We supply teaching kits to secondary schools, and teachers ask us for a desktop solar tracker that pupils build themselves. It has to turn a small solar panel towards a lamp or the sun about two axes, and show what it measures.

1. Volume: 3,000 kits a year, packed unassembled.
2. It follows a light over at least 160° around, and from 10° to 75° above the horizon.
3. It stands on at most 160 × 240 mm of desk. The moving head stays inside a circle of 220 mm and below 270 mm in every position.
4. At most 600 g, complete.
5. Pupils build it with hand tools, without soldering or liquid glue.
6. The sensor modules can be moved by hand. They and the pupils' additions must fit the building bricks that schools own: 4.8 mm holes at 8 mm pitch.
7. It shows light level, temperature and humidity. A pupil picks the step size by hand and hears a confirmation.
8. The electronics run at 5 V, 7.5 W lasting. Holding both axes still by hand must not trip or harm the supply.
9. It works away from the mains. In full sun the panel gathers more than the kit uses at rest. It can also be charged from USB, and gives a phone 5 V, 1 A.
10. Pupils are rough. It should take 20 N on any hand control, 50 N pressed on the fixed upper surface, 20 N pressed on the moving head, and a 10 N sideways knock on the head.
11. Dry classroom use; no sealing is needed.

The maker is a small plastics and electronics shop. Its tools must stay simple enough for this volume, and there is no labour for finishing parts by hand.

---

**What the brief sets**

The hard cases are the hands. A 50 N press must reach the desk, and the small moving head must take 20 N downwards and 10 N sideways. The light work is the tracking itself: everything that tilts comes to about 107 g.

**Two storeys on a small footprint**

| Choice | Taken | Alternative, and why it loses |
|---|---|---|
| Layout | Base with boards, cell and display; sensor deck above | One level: about 11,500 mm² of boards, cell and display plus an 18,800 mm² deck fill 79% of 160 × 240 mm, with no room left for plugs and fingers |
| Direction sensors | Four, fixed on the deck, each outside a shade | On the head: twelve more moving wires, and pupils couldn't rearrange them on the brick grid |
| Pan drive | Servo upside down, clamped in the head | Upright under the tilt axis: spares the spline a 29.5 mm lever, but needs a housing on the tower as well as a yoke. To be weighed again, since the bearing that the head still lacks needs a seat on the tower too |
| Plates | 3 mm | 5 mm: adds about 93 g to base and deck, which uses up nearly all the mass margin. The deck alone may still need it |

The base is 136 × 218 mm and the deck 137 mm square. Posts of 45 mm separate them. The tallest jumper plug ends 17 mm below the deck, which leaves room for its wires to bend. The deck's posts stand directly over the screw heads on which the kit rests, so a press on the deck doesn't bend the base.

The deck has 204 brick holes. Its weakest section across the middle keeps about 70 mm of material. With 50 N at the centre: 50 × 127 / 4 = 1,590 N mm, over 70 × 3² / 6 = 105 mm³, gives about 15 MPa. A hole about doubles that, to 30 MPa; acrylic breaks near 70 MPa.

**Seeing the lamp from a fixed deck**

Each photoresistor lies 9 mm outside its shade, which rises 18.4 mm above it. The shade therefore blocks a lamp behind it up to about 64° (tan⁻¹ 18.4/9). Opposite sensors tell which way to turn. They don't turn with the panel, so they can't tell when it has arrived. A light meter on the head can: the control program, still to be written, has to step until its reading peaks.

**A head that hangs in front of its tower**

Four more 45 mm posts raise the head. The tilt axis lies 29.5 mm in front of the pan axis and 40 mm above the tower. With the panel upright, its lower edge hangs in front of the tower and still passes 23 mm above the shades.

Two moulded cheeks close round the pan servo, take its ears in slots and form the yoke. The tilt servo lies under a moulded cradle. Its horn sits in the left cheek, and a 4 mm peg runs in an eye of the right one.

Both axes use a 9 g servo: 0.127 N m at stall, 500°/s, and half the stall torque taken as lasting.

- Tilt: 0.107 kg × 9.81 × 19 mm = 0.020 N m, about a third of the lasting 0.064 N m.
- Pan: no weight to lift. Taking 124 g at 50 mm gives 3.1 × 10⁻⁴ kg m², so 0.064 N m reaches full speed in about 0.04 s.
- Pan support: the servo's output alone carries the head, with 1.8 mm of air between the foot's ring and the servo case. The head's weight puts 1.2 N × 50 mm / 8.2 mm³ = 7 MPa at most on the acetal spline.

**Pieces, materials and processes**

| Piece | Material | Process | What the process asks |
|---|---|---|---|
| Base, deck, carrier, two pads | Acrylic, 3 mm | Laser | Flat outlines; no tool |
| Four shades | Plywood, 3 mm | Laser | Sprung fingers cut into the tab |
| Foot, cheeks, cradle | ABS | Injection moulding | Draft, walls of about 2 mm, few slides |
| Axle pins, half bushes, 14 each | ABS | Injection moulding | Close fits; 42,000 of each a year |
| Circuit boards | FR4 | Etched, placed, soldered | Arrive ready to plug; their chips, main switch and USB sockets aren't drawn |

Printing would suit a few hundred heads, but not 42,000 sprung pins a year. The deck's seven modules sit on those pins and are held by push-on bushes, so they move without tools. A self-adhesive 2 mm spacer under the free end of the button's board moves with it.

**Power for a held head**

Two stalled servos draw 2 × 0.85 A, and the rest 0.2 A: 1.9 A from a 2 A, 5 V converter. With a phone charging too, the 18650 cell gives about 4.8 A, and 5.9 A when nearly empty. I use 18 AWG leads, a 7 A plug, a 6.3 A fuse and protection at about 8 A. A reverse block is there because pupils insert the cell.

The 1.5 W panel charges at about 0.27 A, against an estimated 0.2 A drawn from the cell at rest. It doesn't cover running servos. A thermistor pressed on the cell stops charging when it is too hot or too cold.

Bought in: servos, horns, panel, display, cell and holder, sensors, connectors, brass standoffs and screws.

**Leads without a slip ring**

The head turns half a turn at most, so free loops can serve; their length at the ends of both axes is still to be worked out. Its four leads, and those of buzzer, button and climate sensor, pass a 22 mm hole in the deck, plug first. Two cable ties on the carrier take the pull off the light meter's plug and the panel's solder joints. The leads of cell, panel and thermistor, and the supply leads between boards, have keyed plugs.

**Building and servicing it**

1. Posts, cell holder, display and boards go on the base.
2. The deck is fitted out separately with tower posts, pins, modules and shades, then screwed on.
3. The foot takes the horn and pan servo, then goes on the tower while its four screws are still in reach.
4. The cradle and its servo join the left cheek. The right cheek slides on, and two screws close the head.
5. Pads, carrier, light meter and panel follow, then the leads that pass the deck's hole. The others are plugged to the boards on the base before the deck goes on.
6. The cell goes in last, from the side under the deck, and is changed the same way.

**Verdict on each need**

| Need | Verdict |
|---|---|
| 3,000 a year | Met for moulding: six shapes, whose gates must shear off in the tool, as nobody trims them. Laser time isn't shown: 302 brick holes a kit make 906,000 a year. If that is too slow, the base's 98 can go |
| Range of movement | Met by the joints: 180° around; lamp heights from 0° to 85°. The leads' loops have yet to be shown long enough, and lengthened if they aren't |
| Sensing over that range | To be tested. Above about 64° opposite sensors see the same light, and under a high lamp the panel shades the deck. The light meter has to finish the search |
| Footprint, sweep, height | Met: 136 × 218 mm on the desk; about 197 mm across; about 243 mm with the light meter's lead. The sensors' leads loop out to about 165 mm wide above the desk, inside the head's circle |
| 600 g | Met by estimate as drawn, 495 g; to be weighed with the undrawn chips, main switch and USB sockets, the bearing, couplings and clamp named below, and a thicker deck if it is needed |
| Hand tools, no liquid glue | Met. The panel's foam tape and the ties are used up at each rebuild |
| Movable modules on the brick grid | Met for the seven modules on the deck: 4.8 mm holes at 8 mm. **Missed** for the light meter, screwed to the head through 4.3 mm holes: its board needs 4.9 mm holes and the carrier 4.8 mm ones, with pins and bushes, unless the buyer, still to be asked, lets it stay fixed |
| Readings, step choice, sound | Parts are in: display, light meter, climate sensor, button and buzzer. Not met until the control program reads and drives them |
| 5 V, 7.5 W; held axes | Met on current for 1.5 A lasting, of 2 A. Not shown for 1.9 A stalled: the servos' stall current has to be measured, and a larger converter fitted if it is higher. Heating to be tested, and the 6.3 A fuse at the 5.9 A of a nearly empty cell with a phone on; if it trips, the phone outlet must switch off earlier |
| Panel, USB, phone | Met on current: cell for use off the mains; USB inlet; 5 V, 1 A outlet. Panel surplus not shown: 0.27 A in, but the 0.2 A allowed at 5 V takes 0.2 × 5 / 3.7 = 0.27 A from the cell before losses. The resting draw must be measured and, if too high, the display's backlight put out at rest |
| 20 N on the button | Met for the button. Its board overhangs the pins: unsupported, it would pull each bush with about 24 N, or 42 N from a press at the cap's edge, and a bush grips with about 30 N. The spacer, 16 mm from the pins, carries 20 × 10.5 / 16 = 13 N to the deck and reaches past the cap's edge, so a press pulls on neither bushes nor pins. This needs the spacer on the deck: with the pins in either of the two outermost rows of holes, the board's free end must not point outwards, or the spacer hangs past the edge and the bushes take the full pull. The main switch on the power board is still to be tested |
| 50 N on the deck | Met at the centre, about 15 MPa. To be tested at the middle of an edge, where half the plate alone would see about 36 MPa, and about 72 MPa at a hole, which breaks acrylic. Unless a fuller sum clears it, the deck must be 5 mm thick (13 MPa, doubled at a hole; about 34 g more), with pins and shade tabs to suit |
| 20 N on the head | **Missed.** At the tilt axis, 20 × 29.5 / 8.2 = 72 MPa in the spline, above acetal's yield of about 65 MPa. At the panel's edge, 20 N × 51 mm = 1.0 N m about the tilt axis, eight times the servo's stall torque |
| 10 N knock | **Missed.** At the top edge of the upright panel, 84 mm above the horn, 10 × 84 / 8.2 = 102 MPa in the spline. Even at the tilt axis, 10 N × 29.5 mm = 0.295 N m exceeds the servo's stall torque, so the head is forced round. A steady push there also tips the kit: 10 N × 138 mm = 1.4 N m, against 4.9 N × 63.5 mm = 0.31 N m from its own weight |
| Dry classroom | Met: open build, no seals |

The two missed loads are the price of hanging the head on the servo's own output. Before release, three things must be in and tried, within the 105 g of mass left, undrawn board parts and any thicker deck included: a bearing that takes both loads off the spline, at the panel's edges too; a coupling on each servo that gives way to a press or a knock until a stop takes the rest, and springs back; and a clamp that holds the base to the desk. The clamp has to press well inside the outer screw heads, since at the base's edge it has no lever against a push towards that side.

The model that follows has none of the three yet; the head's sweep and height must be measured again with them.

design.py (build123d, millimetres) builds the pieces and their assembly, and ends with product, the parts list, where each made piece names the folder of its shop programs. Its other words: bodies: what moves as one, the first standing still; joins: how the copies of a body hold; joints: a tree, each at 0 in the pose drawn; holds_by: the pair that keeps a setting, or hand, or load; stops: copies that meet at the end of a range; cables: drawn only; order: each copy with the way it comes from, and how far; show: about six seconds of the product at work; in_place: wound, tied or threaded where it sits; yearly: how many are made in a year; spec: the ratings, loads, sizes and flows of such a product; drives: what moves each axis; tools: tool points with their payload. Part 1 of 2:

FILE: design.py
"""Desktop two-axis solar tracker kit: base, sensor deck, tower and a pan-tilt head with a solar panel."""

import math
from collections import namedtuple

from build123d import *


# ---- Stock and fasteners
PLATE = 3.0  # acrylic and plywood sheet
BOARD = 1.6  # FR4
M3_HOLE, M4_HOLE = 3.2, 4.3
HEAD_D, HEAD_H = 5.5, 1.5  # flat head of the M3 screws; the kit stands on those under the base
M4_HEAD_D, M4_HEAD_H = 7.0, 2.4
NUT_AF, NUT_H, M4_NUT_AF, M4_NUT_H = 5.5, 2.4, 7.0, 3.2  # ISO 4032
THIN_NUT_H = HEAD_H
STANDOFF_AF, POST_L, SPACER_L, STUD_L = 4.7, 45.0, 10.0, 6.0
POST_THREAD, STUD_THREAD = 8.0, 4.0
TAP_HOLE, TAP_PILOT = 2.2, 1.6  # for 2 mm tapping screws
FINE_HOLE, FINE_PILOT = 1.3, 0.9  # for 1.2 mm horn screws
DRAFT, SEAT_DRAFT, BLEND, LEAD_IN = 1.0, 0.5, 0.8, 0.3

# ---- Levels
BASE_Z = HEAD_H
BASE_TOP = BASE_Z + PLATE
DECK_Z = BASE_TOP + POST_L
DECK_TOP = DECK_Z + PLATE
FOOT_Z = DECK_TOP + POST_L

# ---- Base and deck
BASE_W, BASE_CUT, BASE_R = 136.0, 36.5, 8.0
BASE_L = 218.0  # the rear end mirrors the front
DECK_W, DECK_R = 137.0, 5.0
GRID, GRID_HOLE, GRID_REACH, GRID_PLAIN = 8.0, 4.8, 8, 4  # toy-brick grid; places each side of the middle, and those left plain
BASE_COLUMNS = range(-GRID_REACH, 6)  # the base's field runs from its left edge to the cell holder
BASE_ROWS = range(1 - GRID_REACH, 0)
POST_PITCH = 127.0
TOWER_X, TOWER_Y, TOWER_AT = 28.0, 31.0, -5.5
CABLE_HOLE = 22.0
SHADE_W, SHADE_H, SHADE_AT = 45.0, 25.0, 33.0
TAB_W, TAB_PLAY, TAB_PRESS = 30.0, 0.25, 0.09  # the tab has play in its slot and grips by a sprung tooth at each edge
LEG_W, LEG_L, FINGER_W, FINGER_ROOT, FINGER_SLIT = 9.0, 9.0, 3.2, 5.0, 1.0  # each tooth sits on a finger of about 10 N, which rises from a leg under the deck
SIDES = (0, 90, 180, 270)

# ---- Toy-brick axle pin and half bush
PIN_PLAY, PIN_PRESS, PIN_RING = 0.1, 0.08, 5.0  # play at the root; four fingers spring in the hole, and their ring catches under the deck
PIN_SHANK, PIN_BORE, PIN_BORE_END, PIN_SLIT = 7.0, 2.8, 2.7, 1.2
PIN_GRIP, SLIT_TOP, PIN_BORE_TOP = 0.5, 0.6, 0.8  # the fingers bear on the hole's lower end only; the slits end round, inside the collar
COLLAR_D, COLLAR_H = 6.2, 2.0
AXLE_D, AXLE_ARM, AXLE_L = 4.8, 1.85, 7.0
AXLE_PLAY, AXLE_PRESS, BUSH_RIB = 0.2, 0.03, 1.3  # the bush grips the axle by four ribs and goes on with about 30 N; toy-brick moulds hold 0.02
BUSH_D, BUSH_H, BUSH_WAIST, BUSH_FLANGE, BUSH_NOTCH, BUSH_NOTCHES = 7.4, 4.0, 6.2, 1.3, 1.6, 6

# ---- Modules: origin between the two holes, header toward +y
MODULE_W, MODULE_L, MODULE_R, MODULE_REAR, MODULE_HOLE = 23.5, 31.5, 2.0, 10.5, 4.9
MODULE_PITCH = 2 * GRID
MODULE_Z = DECK_TOP + COLLAR_H
LIGHT_AT, CORNER_X, CORNER_Y = 7 * GRID, 5 * GRID, 6 * GRID
PITCH, HEADER_PIN, HEADER_HOLE, HEADER_TAIL, HEADER_REACH = 2.54, 0.64, 1.0, 2.8, 6.0  # 0.1 inch headers
HEADER_Y, HEADER_RISE, PLUG_GAP, PLUG_L, CONTACT_GRIP = 2.8, 3.8, 2.6, 14.0, 0.06
CDS_Y, CDS_LEADS, CDS_HOLE = -12.5, 3.4, 0.8
BUZZER_Y, BUZZER_D, BUZZER_H, BUZZER_LEADS = -13.5, 12.0, 8.8, 7.6
SWITCH_Y, SWITCH_W, SWITCH_H, SWITCH_LEGS, SWITCH_HOLE = -10.5, 12.0, 3.6, (12.5, 5.0), 1.3
STEM_W, STEM_TOP, STEM_D, STEM_TRAVEL = 3.8, 7.3, 6.6, 0.3
STEM_Z, STEM_FLANGE = 1.6, 0.8  # inside the switch
PROP_W, PROP_L, PROP_Y = 10.0, 6.0, -16.0  # a spacer under the free end of the button's board, as high as the pins' collars
COVER_T, COVER_STAKES, STAKE_D = 0.3, 9.0, 1.6
CAP_D, CAP_RIM, CAP_Z, CAP_H = 11.5, 13.0, 5.6, 5.8
DHT_W, DHT_L, DHT_H, DHT_Y, DHT_LEADS_Y = 12.0, 15.5, 5.5, -12.0, -2.2
LUX_W, LUX_REAR, LUX_HEADER_Y, LUX_AT = 23.0, 13.5, 5.5, 74.5

# ---- Display, 1602 standard
LCD_W, LCD_L, LCD_HOLES, LCD_AT = 80.0, 36.0, (75.0, 31.0), -83.5
BEZEL_W, BEZEL_L, BEZEL_H, BEZEL_WALL, BEZEL_AT = 70.5, 23.5, 7.4, 0.5, -1.0
WINDOW_W, WINDOW_L, BACKLIGHT_H = 64.0, 15.0, 3.5
ADAPTER_W, ADAPTER_L, ADAPTER_AT, ADAPTER_DROP = 42.0, 19.0, (-12.0, 6.5), 2.5
LCD_Z = BASE_TOP + SPACER_L

# ---- Cell holder for an 18650 cell, plus pole toward the front
HOLDER_W, HOLDER_L, HOLDER_H, HOLDER_AT = 21.4, 79.0, 17.5, (56.0, 1.5)
HOLDER_FLOOR, HOLDER_HOLES = 1.5, ((0, -31.8), (0, 23.8))
HOLDER_WALL, HOLDER_END, HOLDER_LIP, HOLDER_NOTCH, HOLDER_DIP = 1.2, 1.2, 0.4, 19.0, 11.5
CELL_D, CELL_L, CELL_PLUS, CONTACT_D = 18.4, 65.0, -36.5, 5.2
CELL_Z = 11.0
HOLDER_GAP, HOLDER_GAP_Z = 6.0, 14.0
BEAD_D, BEAD_L, BEAD_Y, BEAD_Z = 2.4, 5.0, 6.0, 12.7  # the thermistor lies against the cell in the holder's inner notch
CUSHION = (6.0, 10.0, 15.0)  # a foam block, stuck on the base against the holder's wall, presses it on the cell and gives as the cell goes by

# ---- Boards on the base; origin at the front left corner of each
UNO_W, UNO_L, UNO_AT = 68.6, 53.3, (-44.0, 36.0)  # Uno outline; its digital ports stand in the open behind the deck
UNO_HOLES = ((14.0, 2.54), (15.24, 50.8), (66.04, 35.56))  # Uno pattern
UNO_Z = BASE_TOP + SPACER_L
BLOCK_PINS = 6
BLOCKS = ((52.07, 43.96), (36.83, 43.96), (57.15, 9.34))  # D2-D7, D8-D13, A0-A5 in rows of G, V, S
BUS_AT, INLET_AT = (62.23, 23.0), (23.5, 4.5)  # two I2C ports; the 6.6 V inlet
POWER_W, POWER_L, POWER_AT = 64.0, 36.0, (-66.0, -4.0)  # switch, micro-USB and panel socket lie at the base's left edge
POWER_HOLES = ((13.0, 18.0), (48.0, 18.0))
CELL_SOCKET, PANEL_SOCKET, BEAD_SOCKET, FEED_SOCKET, OUTLET_AT = (50.0, 6.5), (4.2, 4.2), (32.0, 7.4), (46.0, 31.0), (17.0, 31.0)
PHONE_W, PHONE_L, PHONE_AT, PHONE_SOCKET = 30.0, 32.0, (28.5, 46.0), (24.5, 4.5)
PHONE_HOLES = ((4.0, 12.0), (26.0, 12.0))
SMALL_Z = BASE_TOP + STUD_L

# ---- Keyed JST connectors; end: from the last pin to the socket's end; top: of the mated plug
Series = namedtuple("Series", "pitch pin hole end depth height top")
PH = Series(2.0, 0.5, 0.75, 1.95, 4.5, 6.0, 8.0)  # 2 A
XH = Series(2.5, 0.64, 1.0, 2.45, 5.75, 7.0, 9.8)  # 3 A
VH = Series(3.96, 1.14, 1.7, 2.92, 9.7, 11.0, 16.5)  # 7 A
SOCKET_WALL, SOCKET_FLOOR = 0.5, 1.0

# ---- 9 g micro servo: origin under the spline, motor end toward +x
SERVO_L, SERVO_W, SERVO_H = 22.9, 12.2, 30.0
SERVO_MID = (SERVO_L - SERVO_W) / 2
SERVO_CASE_H, SERVO_BOSS_H, SERVO_BOSS_D, SERVO_SEAMS = 22.7, 26.7, 11.8, (4.2, 15.2)
EAR_Z, EAR_T, EAR_SPAN, EAR_PITCH = 16.0, 2.5, 32.2, 28.0
SPLINE_D, SPLINE_ROOT, SPLINE_TEETH, SPLINE_L = 4.8, 4.4, 20, 3.0
GEAR_D, GEAR_Z, GEAR_T, SERVO_PLAY = 9.6, 22.7, 2.8, 0.05  # output gear under the cover
LEAD_Z = 2.0
HORN_T, HORN_HUB, HORN_H, HORN_TIP = 1.5, 7.0, 4.3, 4.0
CROSS_ARMS, CROSS_SCREWS, ARM_L, ARM_SCREW = (7.0, 5.8), (7.0, 5.6), 12.5, 11.0
HORN_PLAY = 0.1

# ---- Foot: origin on the pan axis, on top of the tower
FOOT_W, FOOT_L, FOOT_T, FOOT_R, FOOT_EDGE = 33.5, 36.5, 3.0, 2.75, 0.5
FOOT_BOSS, FOOT_SINK = 6.4, 5.2  # corner bosses, and their countersinks
FOOT_WEB, FOOT_RIM = 1.6, 1.6
RING_D, RING_WALL, RING_TOP = 23.0, 1.5, 10.0
POCKET_H, CENTRE_HOLE, HORN_BOSS = 1.2, 4.2, 2.8
PAN_SERVO_Z = FOOT_T + HORN_T + SERVO_H

# ---- Cheeks: in the frame of the foot, turned with the head
PAN_ANGLE, TILT_ANGLE = 4.5, 12.0
TILT_Y, TILT_Z = -29.5, 40.0
BOX_L, BOX_HALF, BOX_Z, BOX_TOP, BOX_PLAY = 42.5, 9.0, 14.2, 22.5, 0.1
BOX_DRAFT, BOX_KNEE = 3.0, 9.4  # the mould's halves shut on each other along the box's top and underside; the top meets the flare at the knee
BOX_CORE = 1.6
BOX_SCREWS, BOX_SCREW_Z, BOX_SEAT, BOX_BORE, PILOT_DEPTH = 36.8, 19.7, 7.0, 4.1, 6.5
DOWEL_D, DOWEL_L, DOWEL_Z, DOWEL_PLAY = 1.8, 3.0, 16.5, 0.1  # the left cheek locates the right one
FLARE_Z, FLARE_ANGLE, WALL = 20.0, 40.0, 2.0
LEFT_WALL, RIGHT_WALL = 16.0, 13.6  # inner faces
EYE_R, SHOULDER_Y, WINDOW_BAR = 5.0, -14.0, 4.8
RIB_T, RIB_FOOT, RIB_TOP = 1.4, 4.0, 36.5  # a gusset inside the left cheek
PEG_D, PEG_L, PEG_PLAY, PEG_CORE, EYE_L = 4.0, 4.7, 0.25, 1.8, 4.0  # the cradle's peg runs right through the right cheek's eye

# ---- Cradle and what it carries: origin on the tilt axis, z square to the panel
TILT_SERVO_X = 11.0  # the servo's bottom; its spline points to -x
CRADLE_W, CRADLE_L, CRADLE_T, CRADLE_R, CRADLE_Z, CRADLE_AT = 34.0, 40.0, 2.0, 4.0, 10.5, 7.0
EAR_POST_L, EAR_POST_W, EAR_POST_Z = 5.5, 4.2, -3.0
LUG_X, LUG_T, LUG_R = 11.4, 1.9, 6.5
CLIP_W, CLIP_T, CLIP_H, CLIP_HOLE, CLIP_PLAY = 13.0, 1.8, 8.8, 3.0, 0.5
BOLT_X, BOLT_Y, BED_W, NUT_PLAY = 16.0, 10.0, 8.6, 0.2
PAD_W, PAD_R = 28.0, 2.0
PAD_Z = CRADLE_Z + CRADLE_T
CARRIER_Z = PAD_Z + 2 * PLATE
CARRIER_TOP = CARRIER_Z + PLATE
CARRIER_AT, CARRIER_R, NOTCH_W, NOTCH_R = 9.5, 3.0, 15.0, 5.0
NOTCH_L = 18.0
TAPE_W, TAPE_L, TAPE_T, TAPE_X = 20.0, 70.0, 2.0, 38.0
PANEL_W, PANEL_L, PANEL_T, PANEL_AT, PANEL_MARGIN = 130.0, 88.0, 1.7, 7.0, 3.0
CELL_COLUMNS, CELL_GAP, BUS_BAR = 11, 2.2, 3.5
PANEL_Z = CARRIER_TOP + TAPE_T
PANEL_PADS, SOLDER_H = ((4.0, -5.0), (7.0, -5.0)), 1.6

WIRE, THIN_WIRE, CELL_WIRE, BEAD_WIRE, FAN = 1.4, 1.2, 1.6, 0.8, 20.0  # FAN: the length over which a lead's wires spread to its plug
TIE_W, TIE_T, TIE_HEAD = 2.5, 1.0, (4.0, 4.5, 3.5)  # two cable ties take the leads' pull off the lux plug and the panel's pads
LUX_TIE_Y, LUX_WEB, PANEL_TIE_Y, PANEL_WEB = 40.0, 6.0, -27.0, 4.0  # each goes round a web of the carrier
ON_FLOOR = (Align.CENTER, Align.CENTER, Align.MIN)
HANGING = (Align.CENTER, Align.CENTER, Align.MAX)


def slope(degrees):
    return math.tan(math.radians(degrees))


def corners(across, along, x=0.0, y=0.0):
    return [(x + i * across / 2, y + j * along / 2) for i, j in ((-1, -1), (1, -1), (1, 1), (-1, 1))]


def row(count, x=0.0, y=0.0, pitch=PITCH):
    return [(x + (k - (count - 1) / 2) * pitch, y) for k in range(count)]


def pin_field(columns, rows, x=0.0, y=0.0):
    return [p for dy, _ in row(rows) for p in row(columns, x, y + dy)]


def shifted(points, by):
    return [(x + by[0], y + by[1]) for x, y in points]


POSTS = corners(POST_PITCH, POST_PITCH)
TOWER = corners(TOWER_X, TOWER_Y, y=TOWER_AT)
LCD_POSTS = corners(*LCD_HOLES, y=LCD_AT)
UNO_POSTS = shifted(UNO_HOLES, UNO_AT)
SMALL_POSTS = shifted(POWER_HOLES, POWER_AT) + shifted(PHONE_HOLES, PHONE_AT)
HOLDER_SCREWS = shifted(HOLDER_HOLES, HOLDER_AT)
LONG_SCREWS = POSTS + LCD_POSTS + UNO_POSTS
BASE_HOLES = LONG_SCREWS + SMALL_POSTS + HOLDER_SCREWS
PLACES = range(-GRID_REACH, GRID_REACH + 1)
GRID_HOLES = [(i * GRID, j * GRID) for j in PLACES for i in PLACES if max(abs(i), abs(j)) > GRID_PLAIN and min(abs(i), abs(j)) < GRID_REACH]
BASE_GRID = [(i * GRID, j * GRID) for j in BASE_ROWS for i in BASE_COLUMNS]
MODULE_HOLES = row(2, pitch=MODULE_PITCH)
BOLTS = corners(BOLT_X, BOLT_Y, y=CRADLE_AT)
EARS = [x for x, _ in row(2, SERVO_MID, pitch=EAR_PITCH)]
BOX_HOLES = [(y, BOX_SCREW_Z) for y, _ in row(2, -SERVO_MID, pitch=BOX_SCREWS)]
DOWELS = [(y, DOWEL_Z) for y, _ in BOX_HOLES]
TIE_SLOTS = [*row(2, y=LUX_TIE_Y, pitch=LUX_WEB + PLATE), (NOTCH_W / 2 + PANEL_WEB + PLATE / 2, PANEL_TIE_Y)]
CROSS_HOLES = [(CROSS_SCREWS[0], 0), (0, CROSS_SCREWS[1]), (-CROSS_SCREWS[0], 0), (0, -CROSS_SCREWS[1])]
CLIP_X = (PAD_W + CLIP_PLAY + CLIP_T) / 2
EAR_SEAT_X = TILT_SERVO_X - EAR_Z
HORN_SEAT_X = TILT_SERVO_X - SERVO_H


# ---------------------------------------------------------------- Laser-cut plates


def make_base():
    x, y = BASE_W / 2, BASE_L / 2
    half = [(x - BASE_CUT, -y), (x, BASE_CUT - y), (x, y - BASE_CUT), (x - BASE_CUT, y)]
    with BuildPart() as base:
        with BuildSketch() as outline:
            Polygon(*half, *[(-u, -v) for u, v in half], align=None)
            fillet(outline.vertices(), BASE_R)
            with Locations(*BASE_GRID):
                Circle(GRID_HOLE / 2, mode=Mode.SUBTRACT)
            with Locations(*BASE_HOLES):
                Circle(M3_HOLE / 2, mode=Mode.SUBTRACT)
        extrude(amount=PLATE)
    return base.part


def make_deck():
    with BuildPart() as deck:
        with BuildSketch():
            RectangleRounded(DECK_W, DECK_W, DECK_R)
            with Locations(*GRID_HOLES):
                Circle(GRID_HOLE / 2, mode=Mode.SUBTRACT)
            with Locations(*POSTS, *TOWER):
                Circle(M3_HOLE / 2, mode=Mode.SUBTRACT)
            with PolarLocations(SHADE_AT, len(SIDES)):
                Rectangle(PLATE + TAB_PLAY, TAB_W, mode=Mode.SUBTRACT)
            with Locations((0, TOWER_AT)):
                Circle(CABLE_HOLE / 2, mode=Mode.SUBTRACT)
        extrude(amount=PLATE)
    return deck.part


def make_shade():
    flank, crest, lead_in = (TAB_W - TAB_PLAY) / 2, (TAB_W + TAB_PRESS) / 2, 0.6
    stem = flank - FINGER_W - FINGER_SLIT
    with BuildPart() as shade:
        with BuildSketch():
            with BuildLine():
                Polyline((0, SHADE_H), (SHADE_W / 2, SHADE_H), (SHADE_W / 2, 0), (stem, 0), (stem, -FINGER_ROOT))
                ThreePointArc((stem, -FINGER_ROOT), (stem + FINGER_SLIT / 2, -FINGER_ROOT - FINGER_SLIT / 2), (stem + FINGER_SLIT, -FINGER_ROOT))
                Polyline((stem + FINGER_SLIT, -FINGER_ROOT), (stem + FINGER_SLIT, -FINGER_SLIT), (crest, -FINGER_SLIT), (crest, -FINGER_SLIT - 1), (flank, -PLATE),
                         (flank, 2 * lead_in - LEG_L), (flank - lead_in, -LEG_L), (flank - LEG_W, -LEG_L), (flank - LEG_W, -PLATE), (0, -PLATE))
                mirror(about=Plane.YZ)
            make_face()
        extrude(amount=PLATE, dir=(0, 0, 1))
    return shade.part


def make_pad():
    with BuildPart() as pad:
        with BuildSketch():
            RectangleRounded(PAD_W, PAD_W, PAD_R)
            with Locations(*corners(BOLT_X, BOLT_Y)):
                Circle(M3_HOLE / 2, mode=Mode.SUBTRACT)
        extrude(amount=PLATE)
    return pad.part


def make_carrier():
    front, tip, relief = CARRIER_AT - PANEL_L / 2, LUX_AT + LUX_REAR, 3.0
    with BuildPart() as carrier:
        with BuildSketch() as outline:
            with Locations((0, CARRIER_AT)):
                Rectangle(PANEL_W, PANEL_L)
            Rectangle(LUX_W, tip, align=(Align.CENTER, Align.MIN))
            with Locations((0, front)):
                Rectangle(NOTCH_W, 2 * NOTCH_L, mode=Mode.SUBTRACT)
            mouth = [v for v in outline.vertices().group_by(Axis.Y)[0] if abs(v.X) < NOTCH_W]
            others = [v for v in outline.vertices() if v not in mouth]
            fillet(others, CARRIER_R)
            fillet([v for v in outline.vertices().group_by(Axis.Y)[0] if abs(v.X) < NOTCH_W], NOTCH_R)
            with Locations(*BOLTS):
                Circle(M3_HOLE / 2, mode=Mode.SUBTRACT)
            with Locations(*row(2, y=CRADLE_AT, pitch=2 * CLIP_X)):  # slots for the cradle's clips
                Rectangle(PLATE, CLIP_W + CLIP_PLAY, mode=Mode.SUBTRACT)
            with Locations(*TIE_SLOTS):
                Rectangle(PLATE, PLATE, mode=Mode.SUBTRACT)
            with Locations(*shifted(MODULE_HOLES, (0, LUX_AT))):
                Circle(M4_HOLE / 2, mode=Mode.SUBTRACT)
            with Locations((0, LUX_AT + LUX_HEADER_Y)):  # room for the header's tails
                SlotCenterToCenter(3 * PITCH, relief, mode=Mode.SUBTRACT)
        extrude(amount=PLATE)
    return carrier.part


# ---------------------------------------------------------------- Mouldings


def axle_cross(across, arm):
    with BuildSketch() as cross:
        Rectangle(2 * across, arm)
        Rectangle(arm, 2 * across)
        Circle(across / 2, mode=Mode.INTERSECT)
    return cross.sketch


def pin_slit(plane):
    r, mouth = PIN_SLIT / 2, PIN_SLIT / 2 + PIN_SHANK * slope(DRAFT)
    with BuildPart() as slit:
        with BuildSketch(plane):
            with BuildLine():
                Polyline((-r, SLIT_TOP - r), (-mouth, -PIN_SHANK), (mouth, -PIN_SHANK), (r, SLIT_TOP - r))
                ThreePointArc((r, SLIT_TOP - r), (0, SLIT_TOP), (-r, SLIT_TOP - r))
            make_face()
        extrude(amount=COLLAR_D, both=True)
    return slit.part


def make_axle_pin():
    lead_in, root, grip, ring = 0.4, (GRID_HOLE - PIN_PLAY) / 2, (GRID_HOLE + PIN_PRESS) / 2, PIN_RING / 2
    shank = [(root, -PIN_SHANK), (ring, -PLATE - 0.5), (ring, -PLATE - 0.15), (grip, -PLATE), (grip, PIN_GRIP - PLATE), (root, 2 * PIN_GRIP - PLATE), (root, 0)]
    with BuildPart() as pin:
        with BuildSketch(Plane.XZ):
            Polygon((0, PIN_BORE_TOP), (PIN_BORE_END / 2, PIN_BORE_TOP), (PIN_BORE / 2, -PIN_SHANK), *shank,
                    (COLLAR_D / 2, 0), (COLLAR_D / 2, COLLAR_H), (AXLE_D / 2, COLLAR_H), (AXLE_D / 2, COLLAR_H + AXLE_L - 2 * lead_in),
                    (AXLE_D / 2 - lead_in, COLLAR_H + AXLE_L), (0, COLLAR_H + AXLE_L), align=None)
        revolve(axis=Axis.Z)
        with BuildSketch(Plane.XY.offset(COLLAR_H)):  # four flutes leave the cross
            with Locations(*corners(AXLE_ARM + AXLE_D, AXLE_ARM + AXLE_D)):
                RectangleRounded(AXLE_D, AXLE_D, 0.3)
        extrude(amount=AXLE_L, mode=Mode.SUBTRACT)
        add([pin_slit(Plane.XZ), pin_slit(Plane.YZ)], mode=Mode.SUBTRACT)
    return pin.part


def make_half_bush():
    lead_in, r, waist = 0.3, BUSH_D / 2, BUSH_WAIST / 2
    with BuildPart() as bush:
        with BuildSketch(Plane.XZ):
            Polygon((0, 0), (r, 0), (r, BUSH_FLANGE), (waist, BUSH_FLANGE + lead_in), (waist, BUSH_H - BUSH_FLANGE - lead_in),
                    (r, BUSH_H - BUSH_FLANGE), (r, BUSH_H), (0, BUSH_H), align=None)
        revolve(axis=Axis.Z)
        with BuildSketch():
            with PolarLocations(r + BUSH_NOTCH / 4, BUSH_NOTCHES, start_angle=30):
                Circle(BUSH_NOTCH / 2)
        extrude(amount=BUSH_H, mode=Mode.SUBTRACT)
        with BuildSketch():
            add(axle_cross(AXLE_D + AXLE_PLAY, AXLE_ARM + 0.45))
            add(axle_cross(BUSH_WAIST, BUSH_RIB), mode=Mode.SUBTRACT)
            add(axle_cross(AXLE_D - AXLE_PRESS, AXLE_ARM + 0.45))
        extrude(amount=BUSH_H, mode=Mode.SUBTRACT)
        Cone(AXLE_D / 2 + lead_in / 2, AXLE_D / 2 - lead_in, 1.5 * lead_in, align=ON_FLOOR, mode=Mode.SUBTRACT)
    return bush.part


def horn_outline(arms, grow=0.0):
    """Hub and tapered arms; arms: (angle, length to the middle of the tip)."""
    hub, tip = HORN_HUB / 2 + grow, HORN_TIP / 2 + grow
    with BuildSketch() as outline:
        Circle(hub)
        for angle, length in arms:
            with Locations(Rot(0, 0, angle)):
                Polygon((0, -tip - 0.6), (length, -tip), (length, tip), (0, tip + 0.6), align=None)
                with Locations((length, 0)):
                    Circle(tip)
    return outline.sketch


CROSS = [(angle, CROSS_ARMS[k % 2]) for k, angle in enumerate(SIDES)]


def make_foot():
    recess, ring_h = FOOT_T - FOOT_WEB, RING_TOP - FOOT_T
    bore = RING_D / 2 - RING_WALL
    with BuildPart() as foot:
        with BuildSketch(Plane.XY.offset(FOOT_EDGE)):
            with Locations((0, TOWER_AT)):
                RectangleRounded(FOOT_W, FOOT_L, FOOT_R)
            with Locations(*TOWER):
                Circle(FOOT_BOSS / 2)
        extrude(amount=FOOT_T - FOOT_EDGE)
        chamfer(foot.edges().group_by(Axis.Z)[-1], FOOT_EDGE)
        with BuildSketch():  # hollow underside
            with Locations((0, TOWER_AT)):
                Rectangle(FOOT_W - 2 * FOOT_RIM, FOOT_L - 2 * FOOT_RIM)
        extrude(amount=recess, mode=Mode.SUBTRACT)
        with Locations(*TOWER):
            Cylinder(FOOT_BOSS / 2, recess, align=ON_FLOOR)
        with Locations(*CROSS_HOLES):
            Cone(HORN_BOSS / 2, HORN_BOSS / 2 + recess * slope(DRAFT), recess, align=ON_FLOOR)
        with Locations((0, 0, FOOT_T)):
            Cone(RING_D / 2, RING_D / 2 - ring_h * slope(DRAFT), ring_h, align=ON_FLOOR)
        fillet([e for e in foot.edges().filter_by(GeomType.CIRCLE) if abs(e.radius - RING_D / 2) < 0.01], FOOT_EDGE)
        with Locations((0, 0, FOOT_T + POCKET_H)):
            Cone(bore, bore + ring_h * slope(DRAFT), ring_h, align=ON_FLOOR, mode=Mode.SUBTRACT)
        extrude(Pos(0, 0, FOOT_T) * horn_outline(CROSS, HORN_PLAY), amount=POCKET_H, mode=Mode.SUBTRACT)
        extrude(Pos(0, 0, FOOT_T + POCKET_H - LEAD_IN) * horn_outline(CROSS, HORN_PLAY), amount=LEAD_IN, taper=-30, mode=Mode.SUBTRACT)
        with BuildSketch():
            Circle(CENTRE_HOLE / 2)
            with Locations(*CROSS_HOLES):
                Circle(FINE_PILOT / 2)
            with Locations(*TOWER):
                Circle(M3_HOLE / 2)
        extrude(amount=FOOT_T, mode=Mode.SUBTRACT)
        with Locations(*[(x, y, FOOT_T) for x, y in TOWER]):
            Cone(M3_HOLE / 2, FOOT_SINK / 2, (FOOT_SINK - M3_HOLE) / 2, align=HANGING, mode=Mode.SUBTRACT)
    return foot.part


def cheek_inside(wall):
    """The cheek's inner side as (distance from the joint face, height), from the box's top to above the eye."""
    knee = BOX_TOP + BOX_KNEE * slope(BOX_DRAFT)
    return [(0, BOX_TOP), (BOX_KNEE, knee), (wall, knee + (wall - BOX_KNEE) * slope(FLARE_ANGLE)), (wall, TILT_Z + 2 * EYE_R)]


def across(side, distance):
    """The y-z plane at that distance to the left (-1) or right (1); an extrusion by side * length runs outward."""
    return Plane.YZ.offset(side * distance)


def servo_seat(side):
    """Half of the room for the pan servo's case and ears."""
    depth = SERVO_W / 2
    ease = 2 * (BOX_PLAY + depth * slope(SEAT_DRAFT))
    with BuildPart() as seat:
        with BuildSketch(Plane.YZ):
            with Locations((-SERVO_MID, BOX_TOP - EAR_T)):
                Rectangle(SERVO_L + ease, EAR_Z)
            with Locations((-SERVO_MID, PAN_SERVO_Z - EAR_Z - EAR_T / 2)):
                Rectangle(EAR_SPAN + ease, EAR_T + ease - BOX_PLAY)
            with Locations((-SERVO_MID, BOX_TOP - WALL)):  # cores out the box's ends
                Rectangle(EAR_SPAN, BOX_CORE)
        extrude(amount=side * depth, taper=SEAT_DRAFT)
        with BuildSketch(Plane.YZ):  # lead-in for the case
            with Locations((-SERVO_MID, BOX_TOP - EAR_T)):
                Rectangle(SERVO_L + ease + 2 * LEAD_IN, EAR_Z)
        extrude(amount=side * 3 * LEAD_IN, taper=30)
    return seat.part


def cheek(side, wall, window_top):
    """Half of the box round the pan servo, a flare, and a wall with a window that rises to the tilt axis."""
    front, rear, top, outer = -SERVO_MID - BOX_L / 2, -SERVO_MID + BOX_L / 2, TILT_Z + EYE_R, wall + WALL
    inside = cheek_inside(wall)
    section = [(0, BOX_Z), (BOX_HALF, BOX_Z + BOX_HALF * slope(BOX_DRAFT)), (BOX_HALF, FLARE_Z), (outer, FLARE_Z + (outer - BOX_HALF) * slope(FLARE_ANGLE)),
               (outer, inside[-1][1]), *inside[::-1]]
    heel, sill = BOX_TOP + 1, inside[2][1] + 1
    run = (rear - SHOULDER_Y) / (top - heel)
    brace = [(rear - (z - heel) * run - WINDOW_BAR * math.hypot(1, run), z) for z in (sill, window_top)]
    with BuildPart() as body:
        with BuildSketch(Plane.YZ):
            with BuildLine():
                Polyline((TILT_Y, TILT_Z - EYE_R), (front, TILT_Z - EYE_R), (front, BOX_Z - 1), (rear, BOX_Z - 1), (rear, heel), (SHOULDER_Y, top), (TILT_Y, top))
                ThreePointArc((TILT_Y, top), (TILT_Y - EYE_R, TILT_Z), (TILT_Y, TILT_Z - EYE_R))
            make_face()
        extrude(amount=outer + 1, dir=(side, 0, 0), taper=SEAT_DRAFT)
        with BuildSketch(Plane.XZ) as bends:
            Polygon(*[(side * u, z) for u, z in section[::side]], align=None)
            fillet([v for v in bends.vertices() if abs(v.X) > 1 and v.Y < TILT_Z], BLEND)
        extrude(amount=BOX_L, both=True, mode=Mode.INTERSECT)
        with BuildSketch(across(side, wall)) as window:
            Polygon((front + WINDOW_BAR, sill), *brace, (front + WINDOW_BAR, window_top), align=None)
            fillet(window.vertices(), 1.0)
        extrude(amount=side * WALL, mode=Mode.SUBTRACT)
        add(servo_seat(side), mode=Mode.SUBTRACT)
    return body.part


def cheek_pilots():
    with BuildPart() as pilots:
        with Locations(*[Pos(0, *at) * Rot(0, -90, 0) for at in BOX_HOLES]):
            Cone(TAP_PILOT / 2, TAP_PILOT / 2 - PILOT_DEPTH * slope(SEAT_DRAFT), PILOT_DEPTH, align=ON_FLOOR)
            Cone(TAP_PILOT / 2 + LEAD_IN, TAP_PILOT / 2 - LEAD_IN, 2 * LEAD_IN, align=ON_FLOOR)
    return pilots.part


def cheek_mouths():
    """In the right cheek: the holes for the dowels, and the lead-ins of these and of the eye."""
    r, depth, bore = (DOWEL_D + DOWEL_PLAY) / 2, DOWEL_L + 1, (PEG_D + PEG_PLAY) / 2
    with BuildPart() as mouths:
        with Locations(*[Plane.YZ.location * Pos(*at) for at in DOWELS]):
            Cone(r, r - depth * slope(SEAT_DRAFT), depth, align=ON_FLOOR)
            Cone(r + LEAD_IN, r - LEAD_IN, 2 * LEAD_IN, align=ON_FLOOR)
        with Locations(across(1, RIGHT_WALL).location * Pos(TILT_Y, TILT_Z)):
            Cone(bore + LEAD_IN, bore, LEAD_IN, align=ON_FLOOR)
    return mouths.part


def left_gusset():
    """Ties the wall's front bar to the box; it thins toward the joint face."""
    y, knee = -SERVO_MID - BOX_L / 2 + WINDOW_BAR - RIB_T, cheek_inside(LEFT_WALL)[2][1]
    with BuildPart() as gusset:
        with BuildSketch(across(-1, LEFT_WALL + WALL / 2)):
            with Locations((y, TILT_Z - EYE_R)):
                Rectangle(RIB_T, TILT_Z)
        extrude(amount=LEFT_WALL, taper=SEAT_DRAFT)
        with BuildSketch(Plane.XZ):
            Polygon((-RIB_FOOT, BOX_TOP - 0.5), (-RIB_FOOT, BOX_TOP + 0.5), (-LEFT_WALL, RIB_TOP), (-LEFT_WALL - WALL / 2, RIB_TOP), (-LEFT_WALL - WALL / 2, knee), (-BOX_HALF, BOX_TOP - 0.5), align=None)
        extrude(amount=BOX_L, both=True, mode=Mode.INTERSECT)
    return gusset.part


def make_left_cheek():
    rim = 1.1
    with BuildPart() as left:
        add(cheek(-1, LEFT_WALL, TILT_Z - EYE_R))
        add(left_gusset())
        with Locations(*[Plane.YZ.location * Pos(*at) for at in DOWELS]):
            Cone(DOWEL_D / 2, DOWEL_D / 2 - DOWEL_L * slope(SEAT_DRAFT), DOWEL_L, align=ON_FLOOR)
        chamfer(left.edges().group_by(Axis.X)[-1], LEAD_IN)
        with Locations(*[across(-1, WALL).location * Pos(*at) for at in DOWELS]):  # cores behind the dowels
            Cone(DOWEL_D / 2, DOWEL_D / 2 - (BOX_HALF - WALL) * slope(SEAT_DRAFT), BOX_HALF - WALL, align=HANGING, mode=Mode.SUBTRACT)
        eye = Pos(TILT_Y, TILT_Z)
        extrude(across(-1, LEFT_WALL + WALL) * eye * horn_outline([(0, ARM_L)], HORN_PLAY + rim), amount=HORN_SEAT_X - HORN_T + LEFT_WALL + WALL, taper=DRAFT)
        extrude(Plane.YZ.offset(HORN_SEAT_X) * eye * horn_outline([(0, ARM_L)], HORN_PLAY), amount=-HORN_T, taper=-SEAT_DRAFT, mode=Mode.SUBTRACT)
        with BuildSketch(across(-1, LEFT_WALL)):
            with Locations((TILT_Y, TILT_Z)):
                Circle(HORN_HUB / 2 + HORN_PLAY)
            with Locations((TILT_Y + ARM_SCREW, TILT_Z)):
                Circle(FINE_PILOT / 2)
        extrude(amount=HORN_SEAT_X + LEFT_WALL, taper=-SEAT_DRAFT, mode=Mode.SUBTRACT)
        add(cheek_pilots(), mode=Mode.SUBTRACT)
    return left.part


def make_right_cheek():
    bore = (PEG_D + PEG_PLAY) / 2
    with BuildPart() as right:
        add(cheek(1, RIGHT_WALL, TILT_Z - 3))
        with Locations(across(1, RIGHT_WALL).location * Pos(TILT_Y, TILT_Z)):
            Cone(EYE_R - 1, EYE_R - 1 - EYE_L * slope(DRAFT), EYE_L, align=ON_FLOOR)
            Cone(bore, bore + EYE_L * slope(SEAT_DRAFT), EYE_L, align=ON_FLOOR, mode=Mode.SUBTRACT)
        add(cheek_mouths(), mode=Mode.SUBTRACT)
        with Locations(Plane.YZ):
            with Locations(*BOX_HOLES):
                Cone(TAP_HOLE / 2, TAP_HOLE / 2 + BOX_SEAT * slope(SEAT_DRAFT), BOX_SEAT, align=ON_FLOOR, mode=Mode.SUBTRACT)
                with Locations((0, 0, BOX_SEAT)):
                    Cone(BOX_BORE / 2, BOX_BORE / 2 + BOX_HALF * slope(DRAFT), BOX_HALF, align=ON_FLOOR, mode=Mode.SUBTRACT)
    return right.part


def make_cradle():
    under, bed_h, post_h = Plane.XY.offset(CRADLE_Z), CRADLE_Z - SERVO_W / 2, CRADLE_Z - EAR_POST_Z
    post_x, peg_h = EAR_SEAT_X - (CRADLE_Z - SERVO_W / 4) * slope(SEAT_DRAFT) + EAR_POST_L / 2, LUG_T / 2 + PEG_L
    with BuildPart() as cradle:
        with BuildSketch(under):
            with Locations((0, CRADLE_AT)):
                RectangleRounded(CRADLE_W, CRADLE_L, CRADLE_R)
        extrude(amount=CRADLE_T)
        with BuildSketch(Plane.XY.offset(PAD_Z)):  # clips, which locate pads and carrier
            with Locations(*row(2, y=CRADLE_AT, pitch=2 * CLIP_X)):
                Rectangle(CLIP_T, CLIP_W)
        extrude(amount=CLIP_H, taper=DRAFT)
        with BuildSketch(under):  # posts for the servo's ears
            with Locations(*[(post_x, y) for y in EARS]):
                Rectangle(EAR_POST_L, EAR_POST_W)
        extrude(amount=-post_h, taper=SEAT_DRAFT)
        with BuildSketch(under):  # beds, on which the servo lies
            with Locations(*row(2, y=CRADLE_AT, pitch=BOLT_X)):
                SlotCenterToCenter(BOLT_Y, BED_W, rotation=90)
        extrude(amount=-bed_h, taper=DRAFT)
        with BuildPart() as lug:
            with BuildSketch(under):
                with Locations((LUG_X + LUG_T / 2, 0)):
                    Rectangle(LUG_T, 4 * LUG_R)
            extrude(amount=-CRADLE_Z - 2 * LUG_R, taper=SEAT_DRAFT)
            with BuildSketch(Plane.YZ):
                with BuildLine():
                    Polyline((-LUG_R, 0), (-LUG_R - 1, CRADLE_Z), (LUG_R + 1, CRADLE_Z), (LUG_R, 0))
                    ThreePointArc((LUG_R, 0), (0, -LUG_R), (-LUG_R, 0))
                make_face()
            extrude(amount=CRADLE_W, mode=Mode.INTERSECT)
        with BuildSketch(under):  # nut pockets
            with Locations(*BOLTS):
                RegularPolygon((NUT_AF + NUT_PLAY) / 2, 6, major_radius=False, rotation=30)
            with Locations(*row(2, y=CRADLE_AT, pitch=BOLT_X)):
                Rectangle(M3_HOLE, BOLT_Y)
        extrude(amount=-bed_h, taper=-SEAT_DRAFT, mode=Mode.SUBTRACT)
        with BuildSketch(under):
            with Locations(*BOLTS):
                Circle(M3_HOLE / 2)
        extrude(amount=CRADLE_T, mode=Mode.SUBTRACT)
        with BuildSketch(Plane.YZ):
            with Locations(*[(y, 0) for y in EARS]):
                Circle(TAP_PILOT / 2)
            with Locations((CRADLE_AT, PAD_Z + CLIP_H / 2)):
                Circle(CLIP_HOLE / 2)
        extrude(amount=CRADLE_W, both=True, mode=Mode.SUBTRACT)
        with Locations(across(1, LUG_X + LUG_T / 2)):  # the hollow peg
            Cone(PEG_D / 2, PEG_D / 2 - peg_h * slope(SEAT_DRAFT), peg_h, align=ON_FLOOR)
        chamfer(cradle.edges().group_by(Axis.X)[-1], LEAD_IN)
        with Locations(across(1, LUG_X + LUG_T + PEG_L)):
            Cone(PEG_CORE / 2 - PEG_L * slope(SEAT_DRAFT), PEG_CORE / 2, PEG_L, align=HANGING, mode=Mode.SUBTRACT)
    return cradle.part


# ---------------------------------------------------------------- Circuit boards, bare


def board(width, length, middle, holes):
    """holes: (diameter, places)."""
    with BuildPart() as plate:
        with BuildSketch():
            with Locations(middle):
                RectangleRounded(width, length, MODULE_R)
            for diameter, places in holes:
                with Locations(*places):
                    Circle(diameter / 2, mode=Mode.SUBTRACT)
        extrude(amount=BOARD)
    return plate.part


def module_board(*holes):
    return board(MODULE_W, MODULE_L, (0, MODULE_REAR - MODULE_L / 2), [(MODULE_HOLE, MODULE_HOLES), (HEADER_HOLE, row(3, y=HEADER_Y)), *holes])


def make_light_board():
    return module_board((CDS_HOLE, row(2, y=CDS_Y, pitch=CDS_LEADS)))


def make_buzzer_board():
    return module_board((HEADER_HOLE, row(2, y=BUZZER_Y, pitch=BUZZER_LEADS)))


def make_button_board():
    return module_board((SWITCH_HOLE, corners(*SWITCH_LEGS, y=SWITCH_Y)))


def make_climate_board():
    return module_board((CDS_HOLE, row(4, y=DHT_LEADS_Y)))


def make_lux_board():
    return board(LUX_W, MODULE_L, (0, LUX_REAR - MODULE_L / 2), [(M4_HOLE, MODULE_HOLES), (HEADER_HOLE, row(4, y=LUX_HEADER_Y))])


def socket_holes(series, count, *places):
    return series.hole, [p for at in places for p in row(count, *at, series.pitch)]


def make_controller_board():
    pins = [p for at in BLOCKS for p in pin_field(BLOCK_PINS, 3, *at)] + pin_field(4, 2, *BUS_AT)
    return board(UNO_W, UNO_L, (UNO_W / 2, UNO_L / 2), [(M3_HOLE, UNO_HOLES), (HEADER_HOLE, pins), socket_holes(XH, 3, INLET_AT)])


def make_power_board():
    sockets = [socket_holes(VH, 2, CELL_SOCKET), socket_holes(PH, 2, PANEL_SOCKET, BEAD_SOCKET), socket_holes(XH, 2, FEED_SOCKET), socket_holes(XH, 3, OUTLET_AT)]
    return board(POWER_W, POWER_L, (POWER_W / 2, POWER_L / 2), [(M3_HOLE, POWER_HOLES), *sockets])


def make_phone_board():
    return board(PHONE_W, PHONE_L, (PHONE_W / 2, PHONE_L / 2), [(M3_HOLE, PHONE_HOLES), socket_holes(XH, 2, PHONE_SOCKET)])


# ---------------------------------------------------------------- Bought: fasteners


def screw(d, length, head_d, head_h, crown=0.0, point=0.3):
    """Cross-recessed; crown: how much of the head is rounded; point: length of the tip's cone."""
    tip = d / 10 if point > d / 2 else d / 2 - point
    with BuildPart() as part:
        Cylinder(head_d / 2, head_h, align=ON_FLOOR)
        fillet(part.edges().sort_by(Axis.Z)[-1], crown or 0.25)
        with BuildSketch(Plane.XZ):
            Polygon((0, 0), (0, -length), (tip, -length), (d / 2, point - length), (d / 2, 0), align=None)
        revolve(axis=Axis.Z)
        for plane in (Plane.XZ, Plane.YZ):
            with BuildSketch(plane):
                Polygon((-0.55 * d, head_h), (-0.15 * d, 0.25 * head_h), (0.15 * d, 0.25 * head_h), (0.55 * d, head_h), align=None)
            extrude(amount=0.12 * d, both=True, mode=Mode.SUBTRACT)
    return part.part


def make_flat_screw(length):
    return screw(3, length, HEAD_D, HEAD_H)


def make_countersunk_screw(length):
    """M3, ISO 7046; z = 0 at the top of the head."""
    with BuildPart() as part:
        with BuildSketch(Plane.XZ):
            Polygon((0, 0), (0, -length), (1.2, -length), (1.5, 0.3 - length), (1.5, 1.5 - HEAD_D / 2), (HEAD_D / 2, 0), align=None)
        revolve(axis=Axis.Z)
        for plane in (Plane.XZ, Plane.YZ):
            with BuildSketch(plane):
                Polygon((-1.6, 0), (-0.45, -1.3), (0.45, -1.3), (1.6, 0), align=None)
            extrude(amount=0.36, both=True, mode=Mode.SUBTRACT)
    return part.part


def make_m4_screw():
    return screw(4, 8, M4_HEAD_D, M4_HEAD_H, crown=1.8, point=0.4)


def make_tapping_screw(d, length):
    return screw(d, length, 1.9 * d, 0.83 * d, crown=0.4 * d, point=0.8 * d)


def make_nut(d, af, height):
    with BuildPart() as nut:
        with BuildSketch():
            RegularPolygon(af / 2, 6, major_radius=False)
            Circle(d / 2, mode=Mode.SUBTRACT)
        extrude(amount=height)
    return nut.part


def make_standoff(length, thread, stud=0.0):
    """Hexagon with an M3 thread from below, and either a second one or a stud above."""
    with BuildPart() as standoff:
        with BuildSketch():
            RegularPolygon(STANDOFF_AF / 2, 6, major_radius=False)
        extrude(amount=length)
        Cylinder(1.5, thread, align=ON_FLOOR, mode=Mode.SUBTRACT)
        with Locations((0, 0, length)):
            if stud:
                Cylinder(1.5, stud, align=ON_FLOOR)
            else:
                Cylinder(1.5, thread, align=HANGING, mode=Mode.SUBTRACT)
    return standoff.part


def make_cable_tie(width, height):
    """Drawn tight round a section that wide and high, which hangs from z = 0; the tail is cut off."""
    with BuildPart() as tie:
        with BuildSketch(Plane.XZ):
            with Locations((0, -height / 2)):
                RectangleRounded(width + 2 * TIE_T, height + 2 * TIE_T, TIE_T)
                Rectangle(width, height, mode=Mode.SUBTRACT)
        extrude(amount=TIE_W / 2, both=True)
        with Locations((width / 2 - TIE_T, 0, -height)):
            Box(*TIE_HEAD, align=HANGING)
    return tie.part


# ---------------------------------------------------------------- Bought: servo, horns, panel


def spline_section():
    step = math.pi / SPLINE_TEETH
    with BuildSketch() as star:
        Polygon(*[(r * math.cos(k * step), r * math.sin(k * step)) for k in range(2 * SPLINE_TEETH) for r in [(SPLINE_D, SPLINE_ROOT)[k % 2] / 2]], align=None)
    return star.sketch


def make_servo_case():
    seam, idler_d, idler_x, screw_d = 0.2, 5.4, 6.2, 2.2
    with BuildPart() as case:
        with BuildSketch():
            with Locations((SERVO_MID, 0)):
                RectangleRounded(SERVO_L, SERVO_W, 0.8)
        extrude(amount=SERVO_CASE_H)
        with BuildSketch(*[Plane.XY.offset(z) for z in SERVO_SEAMS]):  # seams of lid and gear cover
            with Locations((SERVO_MID, 0)):
                Rectangle(SERVO_L + 1, SERVO_W + 1)
                RectangleRounded(SERVO_L - 2 * seam, SERVO_W - 2 * seam, 0.6, mode=Mode.SUBTRACT)
        extrude(amount=seam, mode=Mode.SUBTRACT)
        with BuildSketch(Plane.XY.offset(EAR_Z)):
            with Locations((SERVO_MID, 0)):
                RectangleRounded(EAR_SPAN, SERVO_W, 0.8)
            with Locations(*[(x, 0) for x in EARS]):
                Circle(TAP_HOLE / 2, mode=Mode.SUBTRACT)
            with Locations(*row(2, SERVO_MID, pitch=EAR_SPAN)):
                Rectangle(EAR_SPAN - EAR_PITCH, 1.1, mode=Mode.SUBTRACT)
        extrude(amount=EAR_T)
        with BuildSketch(Plane.XY.offset(SERVO_CASE_H)):
            Circle(SERVO_BOSS_D / 2)
            with Locations((idler_x, 0)):
                Circle(idler_d / 2)
        extrude(amount=SERVO_BOSS_H - SERVO_CASE_H)
        with BuildSketch():  # heads of the four case screws
            with Locations(*corners(SERVO_L - 3.4, SERVO_W - 3.4, SERVO_MID)):
                Circle(screw_d / 2)
        extrude(amount=0.4, mode=Mode.SUBTRACT)
        with Locations((0, 0, GEAR_Z - SERVO_PLAY)):
            Cylinder(GEAR_D / 2 + 0.2, GEAR_T + 2 * SERVO_PLAY, align=ON_FLOOR, mode=Mode.SUBTRACT)
            Cylinder(SPLINE_D / 2 + SERVO_PLAY, SERVO_H, align=ON_FLOOR, mode=Mode.SUBTRACT)
    return case.part


def make_servo_output():
    with BuildPart() as output:
        with Locations((0, 0, GEAR_Z)):
            Cylinder(GEAR_D / 2, GEAR_T, align=ON_FLOOR)
            Cylinder(SPLINE_D / 2, SERVO_H - SPLINE_L - GEAR_Z, align=ON_FLOOR)
        extrude(Pos(0, 0, SERVO_H - SPLINE_L) * spline_section(), amount=SPLINE_L)
        with Locations((0, 0, SERVO_H)):
            Cylinder(TAP_PILOT / 2, 5.5, align=HANGING, mode=Mode.SUBTRACT)
    return output.part


def make_horn(arms, holes):
    """The screw's side lies at z = 0, the splined hub points up."""
    with BuildPart() as horn:
        extrude(horn_outline(arms), amount=HORN_T)
        Cylinder(HORN_HUB / 2, HORN_H, align=ON_FLOOR)
        extrude(Pos(0, 0, HORN_T) * spline_section(), amount=SPLINE_L, mode=Mode.SUBTRACT)
        with Locations((0, 0, HORN_H)):
            Cone(SPLINE_D / 2 - LEAD_IN, SPLINE_D / 2 + LEAD_IN / 2, 1.5 * LEAD_IN, align=HANGING, mode=Mode.SUBTRACT)
        with BuildSketch():
            Circle(TAP_HOLE / 2)
            with Locations(*holes):
                Circle(FINE_HOLE / 2)
        extrude(amount=HORN_T, mode=Mode.SUBTRACT)
    return horn.part


def make_solar_panel():
    pitch = (PANEL_W - 2 * PANEL_MARGIN + CELL_GAP) / CELL_COLUMNS
    half = (PANEL_L - 2 * PANEL_MARGIN - BUS_BAR) / 2
    with BuildPart() as panel:
        with Locations((0, PANEL_AT)):
            Box(PANEL_W, PANEL_L, PANEL_T, align=ON_FLOOR)
        with BuildSketch(Plane.XY.offset(PANEL_T)):  # the cells show through the laminate
            with Locations((0, PANEL_AT)):
                with GridLocations(pitch, half + BUS_BAR, CELL_COLUMNS, 2):
                    Rectangle(pitch - CELL_GAP, half)
        extrude(amount=-0.1, mode=Mode.SUBTRACT)
        with Locations(*PANEL_PADS):
            Box(2, 4, SOLDER_H, align=HANGING)
    return panel.part


def make_foam(width, length, height):
    with BuildPart() as foam:
        Box(width, length, height, align=ON_FLOOR)
    return foam.part


# ---------------------------------------------------------------- Bought: display, cell and holder


def make_display_board():
    with BuildPart() as plate:
        with BuildSketch():
            Rectangle(LCD_W, LCD_L)
            with Locations(*corners(*LCD_HOLES)):
                Circle(1.55, mode=Mode.SUBTRACT)
            with Locations(*row(16, ADAPTER_AT[0] - 1, LCD_HOLES[1] / 2)):
                Circle(HEADER_HOLE / 2, mode=Mode.SUBTRACT)
        extrude(amount=BOARD)
    return plate.part

def make_display_bezel():
    relief, rib = 1.5, 0.7
    with BuildPart() as bezel:
        Box(BEZEL_W, BEZEL_L, BEZEL_H, align=ON_FLOOR)
        fillet(bezel.edges().group_by(Axis.Z)[-1], 0.8)
        Box(BEZEL_W - 2 * BEZEL_WALL, BEZEL_L - 2 * BEZEL_WALL, BEZEL_H - BEZEL_WALL, align=ON_FLOOR, mode=Mode.SUBTRACT)
        with BuildSketch():
            RectangleRounded(WINDOW_W, WINDOW_L, 1.0)
        extrude(amount=BEZEL_H, mode=Mode.SUBTRACT)
        with BuildSketch(Plane.XY.offset(BEZEL_H)):  # grooves along the window
            with GridLocations(0, (WINDOW_L + BEZEL_L) / 2, 1, 2):
                SlotOverall(WINDOW_W, rib)
        extrude(amount=-BEZEL_WALL / 2, mode=Mode.SUBTRACT)
        with Locations(*row(2, pitch=29)):  # reliefs between the fixing tabs
            Box(21.5, BEZEL_L, relief, align=ON_FLOOR, mode=Mode.SUBTRACT)
        with Locations((-14.5, (BEZEL_WALL - BEZEL_L) / 2)):  # a tongue in the left one
            Box(1.0, BEZEL_WALL, relief, align=ON_FLOOR)
        with Locations(*row(2, pitch=BEZEL_W)):
            Box(6, BEZEL_L, relief, align=ON_FLOOR, mode=Mode.SUBTRACT)
        with Locations((BEZEL_W / 2, 0)):
            Box(2, BEZEL_L - 4, BACKLIGHT_H + 0.2, align=ON_FLOOR, mode=Mode.SUBTRACT)
    return bezel.part


def make_display_glass():
    with BuildPart() as glass:
        Box(BEZEL_W - 2 * BEZEL_WALL, BEZEL_L - 2 * BEZEL_WALL, BEZEL_H - BEZEL_WALL - BACKLIGHT_H, align=ON_FLOOR)
    return glass.part


def make_display_backlight():
    x = BEZEL_W / 2 - BEZEL_WALL
    with BuildPart() as light:
        Box(2 * x, BEZEL_L - 2 * BEZEL_WALL, BACKLIGHT_H, align=ON_FLOOR)
        with BuildSketch():
            Polygon((x, -9), (LCD_W / 2 - 0.5, -4), (LCD_W / 2 - 0.5, 4), (x, 9), align=None)
        extrude(amount=BACKLIGHT_H)
    return light.part


def make_display_adapter():
    """Hangs under the display board; its four pins point to the left."""
    low, left = -ADAPTER_DROP - BOARD, -ADAPTER_W / 2
    with BuildPart() as adapter:
        with Locations((0, 0, low)):
            Box(ADAPTER_W, ADAPTER_L + 2, BOARD, align=ON_FLOOR)
            with Locations((4, 0)):
                Box(10.3, 7.5, 2.3, align=HANGING)  # port expander
            with Locations((-8, -3)):
                Box(6.8, 6.8, 4.5, align=HANGING)  # contrast trimmer
            with Locations((left + PITCH / 2, 0)):
                Box(PITCH, 4 * PITCH, PITCH, align=HANGING)
        with Locations((-1, LCD_HOLES[1] / 2 - ADAPTER_AT[1])):
            Box(16 * PITCH - 1, PITCH, ADAPTER_DROP, align=HANGING)
        with Locations(*[(left - HEADER_REACH / 2, y, low - PITCH / 2) for y, _ in row(4)]):
            Box(HEADER_REACH, HEADER_PIN, HEADER_PIN)
    return adapter.part


def make_cell_holder():
    room, inner = HOLDER_L - 2 * HOLDER_END, HOLDER_W / 2 - HOLDER_WALL
    lip = CELL_D / 2 - HOLDER_LIP
    wall = [(inner, HOLDER_FLOOR), (inner, CELL_Z + 1.5), (lip, CELL_Z + 2.8), (lip, CELL_Z + 4), (inner, HOLDER_H)]
    with BuildPart() as holder:
        Box(HOLDER_W, HOLDER_L, HOLDER_H, align=ON_FLOOR)
        fillet(holder.edges().filter_by(Axis.Y).group_by(Axis.Z)[-1], 3.0)
        with BuildSketch(Plane.XZ):
            Polygon(*wall, *[(-x, z) for x, z in wall[::-1]], align=None)
        extrude(amount=room / 2, both=True, mode=Mode.SUBTRACT)
        with BuildSketch(Plane.YZ):  # finger notch, and gaps that free the side walls
            with Locations((0, HOLDER_DIP + HOLDER_H / 2)):
                RectangleRounded(HOLDER_NOTCH, HOLDER_H, 1.0)
            with Locations(*row(2, y=HOLDER_GAP_Z + HOLDER_H / 2, pitch=room - HOLDER_GAP)):
                RectangleRounded(HOLDER_GAP, HOLDER_H, 1.0)
        extrude(amount=HOLDER_W, both=True, mode=Mode.SUBTRACT)
        with Locations(*[(0, y, HOLDER_DIP) for y, _ in row(2, pitch=room - HOLDER_GAP)]):
            Box(2 * inner, HOLDER_GAP, HOLDER_H, align=ON_FLOOR, mode=Mode.SUBTRACT)
        with Locations(*[(x, y, HOLDER_FLOOR) for x, y in HOLDER_HOLES]):
            Cylinder(M3_HOLE / 2, HOLDER_FLOOR, align=HANGING, mode=Mode.SUBTRACT)
            Cone(M3_HOLE / 2, HEAD_D / 2, (HEAD_D - M3_HOLE) / 2, align=HANGING, mode=Mode.SUBTRACT)
        with Locations((0, 0, CELL_Z)):
            Cylinder(1.0, HOLDER_L, rotation=(90, 0, 0), mode=Mode.SUBTRACT)
    return holder.part


def make_cell_contact(reach):
    """An eyelet through the holder's end wall, with the stud or the spring that bears on the cell; z = 0 at the wall's inside."""
    with BuildPart() as contact:
        Cylinder(CONTACT_D / 2, reach, align=ON_FLOOR)
        Cylinder(1.0, HOLDER_END, align=HANGING)
        with BuildSketch(Plane.XY.offset(-HOLDER_END)):
            Circle(1.4)
            with PolarLocations(1.6, 8):
                Rectangle(1.6, 0.7)
            Circle(0.7, mode=Mode.SUBTRACT)
        extrude(amount=-0.3)
    return contact.part


def make_cell():
    with BuildPart() as cell:
        Cylinder(CELL_D / 2, CELL_L - 1.2, align=ON_FLOOR)
        chamfer(cell.edges().filter_by(GeomType.CIRCLE), 0.45)
        Cylinder(3.3, CELL_L, align=ON_FLOOR)
    return cell.part


def make_thermistor():
    with BuildPart() as bead:
        Box(BEAD_D, BEAD_L, BEAD_D)
        fillet(bead.edges(), 0.4)
    return bead.part


# ---------------------------------------------------------------- Bought: parts on the boards (z = 0 on the board's top)


def make_angle_header(count):
    with BuildPart() as header:
        Box(count * PITCH, PITCH, PITCH, align=ON_FLOOR)
        with Locations(*[(x, y) for x, _ in row(count - 1) for y in (-PITCH / 2, PITCH / 2)]):  # breaking notches
            Box(0.5, 0.5, 2 * PITCH, rotation=(0, 0, 45), mode=Mode.SUBTRACT)
        with Locations(*row(count)):
            Box(HEADER_PIN, HEADER_PIN, PITCH, align=ON_FLOOR, mode=Mode.SUBTRACT)
    return header.part


def make_angle_pin():
    w, tip = HEADER_PIN / 2, PLUG_GAP + HEADER_REACH
    with BuildPart() as pin:
        with BuildSketch(Plane.YZ) as side:
            Polygon((-w, -HEADER_TAIL), (w, -HEADER_TAIL), (w, HEADER_RISE - w), (tip, HEADER_RISE - w), (tip, HEADER_RISE + w), (-w, HEADER_RISE + w), align=None)
            fillet(side.vertices().group_by(Axis.Y)[-1].sort_by(Axis.X)[0], 3 * w)
        extrude(amount=w, both=True)
    return pin.part


def make_header(columns, rows):
    with BuildPart() as header:
        Box(columns * PITCH, rows * PITCH, PITCH, align=ON_FLOOR)
        with BuildSketch(Plane.XY.offset(-HEADER_TAIL)):
            with Locations(*pin_field(columns, rows)):
                Rectangle(HEADER_PIN, HEADER_PIN)
        extrude(amount=HEADER_TAIL + PITCH + HEADER_REACH)
    return header.part
